**Hand-over after the visit to the nursery and primary supplier**

They want a counting board for children from three years up: a flat board with a hundred places, ten by ten, and a hundred loose counters to set in them. Children will count, add, lay out times tables and build bar charts. Teachers use it in several languages, so no numerals or print. A child should still see fives, tens and quarter-hundreds at a glance.

What they asked for:

- About 1,000 sets a year.
- It lives in their work tray, 330 x 330 mm inside. A child must get fingers down beside the board to lift it out.
- The board alone weighs no more than 1 kg, so a small child can carry it.
- Counters are at least 15 mm across, in five colours or more.
- Any counter comes out by hand or with their toy tongs, whose tips are 5 mm thick, with all its neighbours in place.
- Counters stay in their places when the board is tilted to 30 degrees.
- It is used on tables and on the floor. Children kneel on it, sometimes with a mat edge or a stray toy underneath. Take 300 N.
- Classrooms are heated in winter and damp in summer. The board must not start to rock.
- It is wiped with a damp cloth after use.
- Twenty children use these in one room, so dropped counters must be quiet.
- EN 71 and ASTM F963 apply.

Price: middle of the market. Schools will pay for something that lasts, but they do compare.

On our side it is the usual toy-workshop range: saws, planers, lathes, CNC routing, laser engraving, sanding, spraying and oiling, with suppliers for timber and sheet, mouldings, textiles, turned parts, printing and packaging.

---

**What the brief comes down to**

Three demands pull on each other. The tray limits the board, the tongs need room between counters, and small hands want large counters. Two load cases matter: a tilt of 30°, and a 300 N knee on a board held up only at two opposite edges, which I take as the worst that a mat edge or toy does.

**Places and counters**

1. *The counters are 20 mm wool felt balls.* Wooden beads or cubes clatter on a hard floor; felt does not. A ball also needs no turning to fit its place, and a round seat suits a rotating cutter. Felt balls are a trade article at this size. They are made by hand, so I allow 19 to 21 mm and make every seat tolerate that.

2. *The pitch is 28 mm both ways.* Neighbouring balls stand 8 mm apart, or 7 mm if both are 21 mm, so a 5 mm tong tip goes between them. At 25 mm pitch two 21 mm balls leave 4 mm, and the tongs fail. At 32 mm pitch, with the same 19 mm from the outer centres to the edge, the board is 9 x 32 + 38 = 326 mm wide. That leaves 2 mm a side in the tray and no room for fingers. A 25 mm ball at 28 mm pitch leaves only 3 mm.

3. *The board is 290 mm square.* That is 9 x 28 + 2 x 19. It leaves 20 mm a side in the tray. The margin outside the last dimples is 10.1 mm, the same as the land between dimples, so the grid looks even.

**A seat that centres a handmade ball**

4. *Each place is a dimple cut into one solid slab.* The alternative is a thin sheet drilled with 18 mm holes and glued to a back. It would hold the balls, but it needs two panels and a glue-up, and it has a hundred square corners that a cloth cannot reach.

5. *One 16 mm ball-nose cutter makes the whole dimple.* It runs round a 4 mm circle at 4 mm depth, then dips in the middle to 4.5 mm.
   - The circling widens the opening to 17.9 mm. A straight plunge to 4 mm would open only 13.9 mm, a smaller target for a child.
   - Circling alone leaves a 0.25 mm peak in the middle, on which a ball would rock. The dip removes it and leaves a ring 6 mm across, where the two cuts meet. The ball rests on this ring.

6. *The depth suits both holding and lifting.* A 20 mm ball sinks 4.4 mm and stands 15.6 mm proud. Its widest part is 5.6 mm above the face, where fingers and tongs can reach it. To hold at 30° a ball must sink at least 10 x (1 − cos 30°) = 1.3 mm. Here the ball rolls off its ring at about 17° (sin⁻¹ 3/10), shifts 0.8 mm and leans on the rim. It leaves the dimple only at about 54°, when its centre passes over the rim (tan⁻¹ 8.1/5.8). Nothing grips it, so lifting takes only its weight: 0.8 g, or 0.008 N.

**Reading fives and quarters without print**

7. *Two shallow grooves cross the face on its centre lines.* They part each row of ten into two fives and the face into four fields of 25. A wider gap between fields would break the even pitch and enlarge the board. Paint would wear and add a step. Four separate tiles would drift apart on a carpet. Each groove is 2.8 mm wide and 1 mm deep, cut with a 3 mm ball-nose cutter. It sits in the ordinary land with 3.7 mm of wood on either side.

**The slab: flat, strong and light enough**

8. *The material is an edge-glued, finger-jointed beech panel, bought planed and sanded.* A single plank this wide would cup; in a panel of narrow strips the cupping largely cancels. Plywood stays flatter, but every dimple would cut through its layers and show rings of end grain that are hard to sand smooth. A plastic moulding needs a tool that 1,000 a year will not repay.

9. *The thickness is 15 mm.* Under the dimples 10.5 mm remains. With the knee in the middle and support at the two edges parallel to the grain, the wood bends across its weak direction.
   - At the dimple line 14 mm off centre the moment is 150 N x 131 mm = 19.7 N·m.
   - Counting only the 10.5 mm strip under the dimples, the section modulus is 290 x 10.5² / 6 = 5,330 mm³, so the stress averages 3.7 MPa over the width. Beech holds about 7 MPa across the grain.
   - A 12 mm board would leave 7.5 mm and reach 7.2 MPa, with nothing in hand.
   - An 18 mm board adds 0.18 kg and weighs 1.04 kg, over the limit.

10. *Edges are rounded to 1.5 mm above and below, and the plan corners to 3 mm.* The back is plain, so either half of the outline is safe to grip and the board lies on its full face.

11. *The finish is clear toy-safe oil on both faces.* Both sides then take up moisture at a similar rate. Oil leaves no film to chip at a hundred rims.

**Making it**

- Saw square blanks from the panel, with trimming allowance and the grain along one side.
- Rout the face on the vacuum table in one set-up: dimples, grooves, outline, upper edge. One zero keeps the grid centred.
- Turn the board over against stops and round the lower edge. This second set-up is the price of an equal round on the back.
- Sand, with a brush for the dimples, rims and grooves, so that no cut edge stays sharp. Then oil and let cure.
- Buy the felt balls dyed and sorted, in six colours: lime, green, red, orange, navy and blue. That is 100,000 a year.

**Putting a set together**

1. Check that the cured board is flat and free of snags, and lay it on its back.
2. Drop balls in from above, in any order. A first layout of 16 gives columns of 5, 5, 2, 3 and 1, a small bar chart.
3. For sale, take the balls out again and pack the board with all 100 in a bag. The colour split of the hundred is still to be agreed.

**Check against the brief**

| Target | Verdict |
|---|---|
| Hundred places; fives, tens and quarters visible; no print | Met for the places, the tens (each a whole row) and the lack of print: 10 x 10 dimples, plain wood. Not shown for seeing fives and quarters at a glance: the grooves are 2.8 mm wide, in the same colour, between balls 15.6 mm proud. Try them on a full board; if children miss them, they must be wider |
| Tray 330 mm, finger room | Met: 20 mm a side; up to about 5 mm of seasonal swelling in all (290 x 0.4% x 4 points of moisture) still leaves 17 mm |
| Board up to 1 kg | Met: 1,195 cm³ x 0.72 g/cm³ = 0.86 kg |
| Counters 15 mm or more, five colours | Met: 19 mm at the smallest, six colours |
| Out by hand or 5 mm tongs | Met for tongs: 7 mm at the tightest. By hand on a full board, fingers go in on the diagonal, where the gap is over 18 mm; to be tested with children |
| Stay put at 30° | Met: over 50° for balls of 19 to 21 mm. A sharp jolt can still throw them out |
| 300 N knee | To be tested: the average is 3.7 MPa against about 7 MPa, but the wood right under the knee carries more |
| No rocking through the seasons | To be tested; solid wood always moves a little |
| Damp cloth | Met for the board, which needs oiling again in time; the felt does not wipe clean as wood does. How the balls are cleaned is open: ask the felt supplier what washing they stand, and the buyer whether that will do |
| Quiet | To be tested in a classroom |
| EN 71, ASTM F963 | To be tested, dyes and oil included. The balls are small parts, so the box carries a choking warning and the set is not for under-threes |
| 1,000 a year | Met: routing needs no special tool |
| Middle price | Not costed |

design.py (build123d, millimetres) builds the pieces and their assembly, and ends with product, the parts list, where each made piece names the folder of its shop programs. Its other words: bodies: what moves as one, the first standing still; joints: a tree, each at 0 in the pose drawn; order: each copy with the way it comes from, and how far; show: about six seconds of the product at work; carries: the load of its use; yearly: how many are made in a year; spec: the ratings, loads, sizes and flows of such a product.

FILE: design.py
"""Hundred board: a wooden slab with 10 x 10 dimples, in which a child counts with felt balls."""
from math import sqrt

from build123d import *


# Board: one blank of bought edge-glued, finger-jointed panel, grain along y
# The panel's flush glue lines and finger joints fall anywhere; it is drawn as one solid
WOOD = "beech"
SIDE = 290
THICKNESS = 15  # with a plain back
CORNER_R = 3
EDGE_R = 1.5  # the same round the back

# Dimples: dishes with a small, shallow cup in the middle, whose ring centres the ball
COUNT = 10  # each way
PITCH = 28
DIMPLE_R = 8  # the curve of the wall and of the cup
FLOOR_D = 4  # the circle on which the wall's curve lies level
RING_D = 6  # where the cup meets the wall
DIMPLE_DEPTH = 4  # without the cup

# Two round-bottomed grooves part the face into four fields of 25
GROOVE_R = 1.5
GROOVE_DEPTH = 1

# Balls: 16 lie on the board, by (column, row) from the far left corner; they are small parts, for age 3 and up
# A set has 100; the other 84 stay in their bag and are left out
BALL_D = 20  # trade size; felted by hand and a little uneven, drawn as true spheres
LIFT = 30  # a hand raises a ball over its neighbours
LIME = [(1, 1), (1, 3), (1, 5)]
GREEN = [(1, 2), (1, 4)]
RED = [(2, 1), (2, 2), (2, 3), (2, 4), (2, 5)]
ORANGE = [(3, 1), (3, 2)]
NAVY = [(4, 1), (4, 2), (4, 3)]
BLUE = [(5, 1)]


def rise(radius, out):
    """How far an arc has risen at this distance from its lowest point."""
    return radius - sqrt(radius ** 2 - out ** 2)


FIRST = (COUNT - 1) * PITCH / 2  # from the middle to the outer dimples
FLOOR_Z = THICKNESS - DIMPLE_DEPTH
RING_Z = FLOOR_Z + rise(DIMPLE_R, (RING_D - FLOOR_D) / 2)
CUP_Z = RING_Z - rise(DIMPLE_R, RING_D / 2)
BALL_Z = RING_Z - rise(BALL_D / 2, RING_D / 2) + BALL_D / 2


def make_board():
    with BuildPart() as dimple:
        with BuildSketch(Plane.XZ):
            with BuildLine():
                cup = RadiusArc((0, CUP_Z), (RING_D / 2, RING_Z), -DIMPLE_R)
                wall = RadiusArc(cup @ 1, (FLOOR_D / 2 + DIMPLE_R, FLOOR_Z + DIMPLE_R), -DIMPLE_R)
                Polyline(wall @ 1, (0, FLOOR_Z + DIMPLE_R), cup @ 0)
            make_face()
        revolve(axis=Axis.Z)

    with BuildPart() as board:
        with BuildSketch():
            RectangleRounded(SIDE, SIDE, CORNER_R)
        extrude(amount=THICKNESS)
        fillet(board.edges().filter_by(Plane.XY), EDGE_R)
        for plane in (Plane.XZ, Plane.YZ):
            with BuildSketch(plane), Locations((0, THICKNESS - GROOVE_DEPTH + GROOVE_R)):
                Circle(GROOVE_R)
            extrude(amount=SIDE, both=True, mode=Mode.SUBTRACT)
        with GridLocations(PITCH, PITCH, COUNT, COUNT):
            add(dimple.part, mode=Mode.SUBTRACT)
    return board.part


def make_ball():
    with BuildPart() as ball:
        Sphere(BALL_D / 2)
    return ball.part


def seat(column, row):
    """The centre of a ball that lies in this dimple."""
    return (-FIRST + (column - 1) * PITCH, FIRST - (row - 1) * PITCH, BALL_Z)


if __name__ == "__main__":
    board = make_board()
    lime, green, red, orange, navy, blue = (make_ball() for _ in range(6))
    assembly = Compound(children=[
        Location((0, 0, 0)) * board,  # Board-1
        *[Location(seat(*at)) * lime for at in LIME],  # Lime ball
        *[Location(seat(*at)) * green for at in GREEN],  # Green ball
        *[Location(seat(*at)) * red for at in RED],  # Red ball
        *[Location(seat(*at)) * orange for at in ORANGE],  # Orange ball
        *[Location(seat(*at)) * navy for at in NAVY],  # Navy ball
        *[Location(seat(*at)) * blue for at in BLUE],  # Blue ball
    ])

BALLS = {
    "Lime ball": ("#b9cc4e", LIME),
    "Green ball": ("#6db45f", GREEN),
    "Red ball": ("#c80a28", RED),
    "Orange ball": ("#f55f0a", ORANGE),
    "Navy ball": ("#0c2c48", NAVY),
    "Blue ball": ("#123f8c", BLUE),
}
SEATS = {f"{name}-{n}": at for name, (_, seats) in BALLS.items() for n, at in enumerate(seats, 1)}
MOVES = {"Red ball-5": (3, 3), "Navy ball-3": (5, 2)}  # in play, these go over to an empty dimple


def ball_joint(copy):
    """A ball lies in its dimple by its weight alone, and lifts straight out."""
    # Nothing guides it: a hand takes any ball to any dimple
    joint = {"name": copy, "type": "slide", "on": "board", "moves": copy, "loose": True,
             "at": seat(*SEATS[copy]), "axis": [0, 0, 1], "range": [0, LIFT]}
    if copy in MOVES:
        midway = [(a + b) / 2 for a, b in zip(seat(*SEATS[copy]), seat(*MOVES[copy]))]
        joint.update(type="turn-slide", at=midway, range={"slide": [0, LIFT], "turn": [0, 180]},
                     after={f"{copy}.slide": LIFT})
    return joint


product = {
    "name": "Hundred board, a wooden counting toy with felt balls",
    "yearly": 1000,
    "pieces": {
        "Board": {"folder": "board", "material": WOOD, "finish": WOOD},  # sanded; clear toy-safe oil
        **{name: {"bought": f"wool felt ball {BALL_D} mm", "material": "felt", "finish": f"{colour} felt", "grams": 0.8}
           for name, (colour, _) in BALLS.items()},
    },
    "bodies": {"board": ["Board-1"], **{copy: [copy] for copy in SEATS}},
    "joints": [ball_joint(copy) for copy in SEATS],
    "order": [{"put": ["Board-1"]}, {"put": list(SEATS), "from": [0, 0, 1], "travel": LIFT}],
    "show": [{"move": {f"{copy}.{way}": to}, "seconds": 1}
             for copy in MOVES for way, to in (("slide", LIFT), ("turn", 180), ("slide", 0))],
    "carries": [{"on": ["Board-1"], "newtons": 300}],  # a child kneels on it as it lies on the floor
    "spec": {"size": [SIDE, SIDE, round(BALL_Z + BALL_D / 2, 1)], "use": "toy"},
}
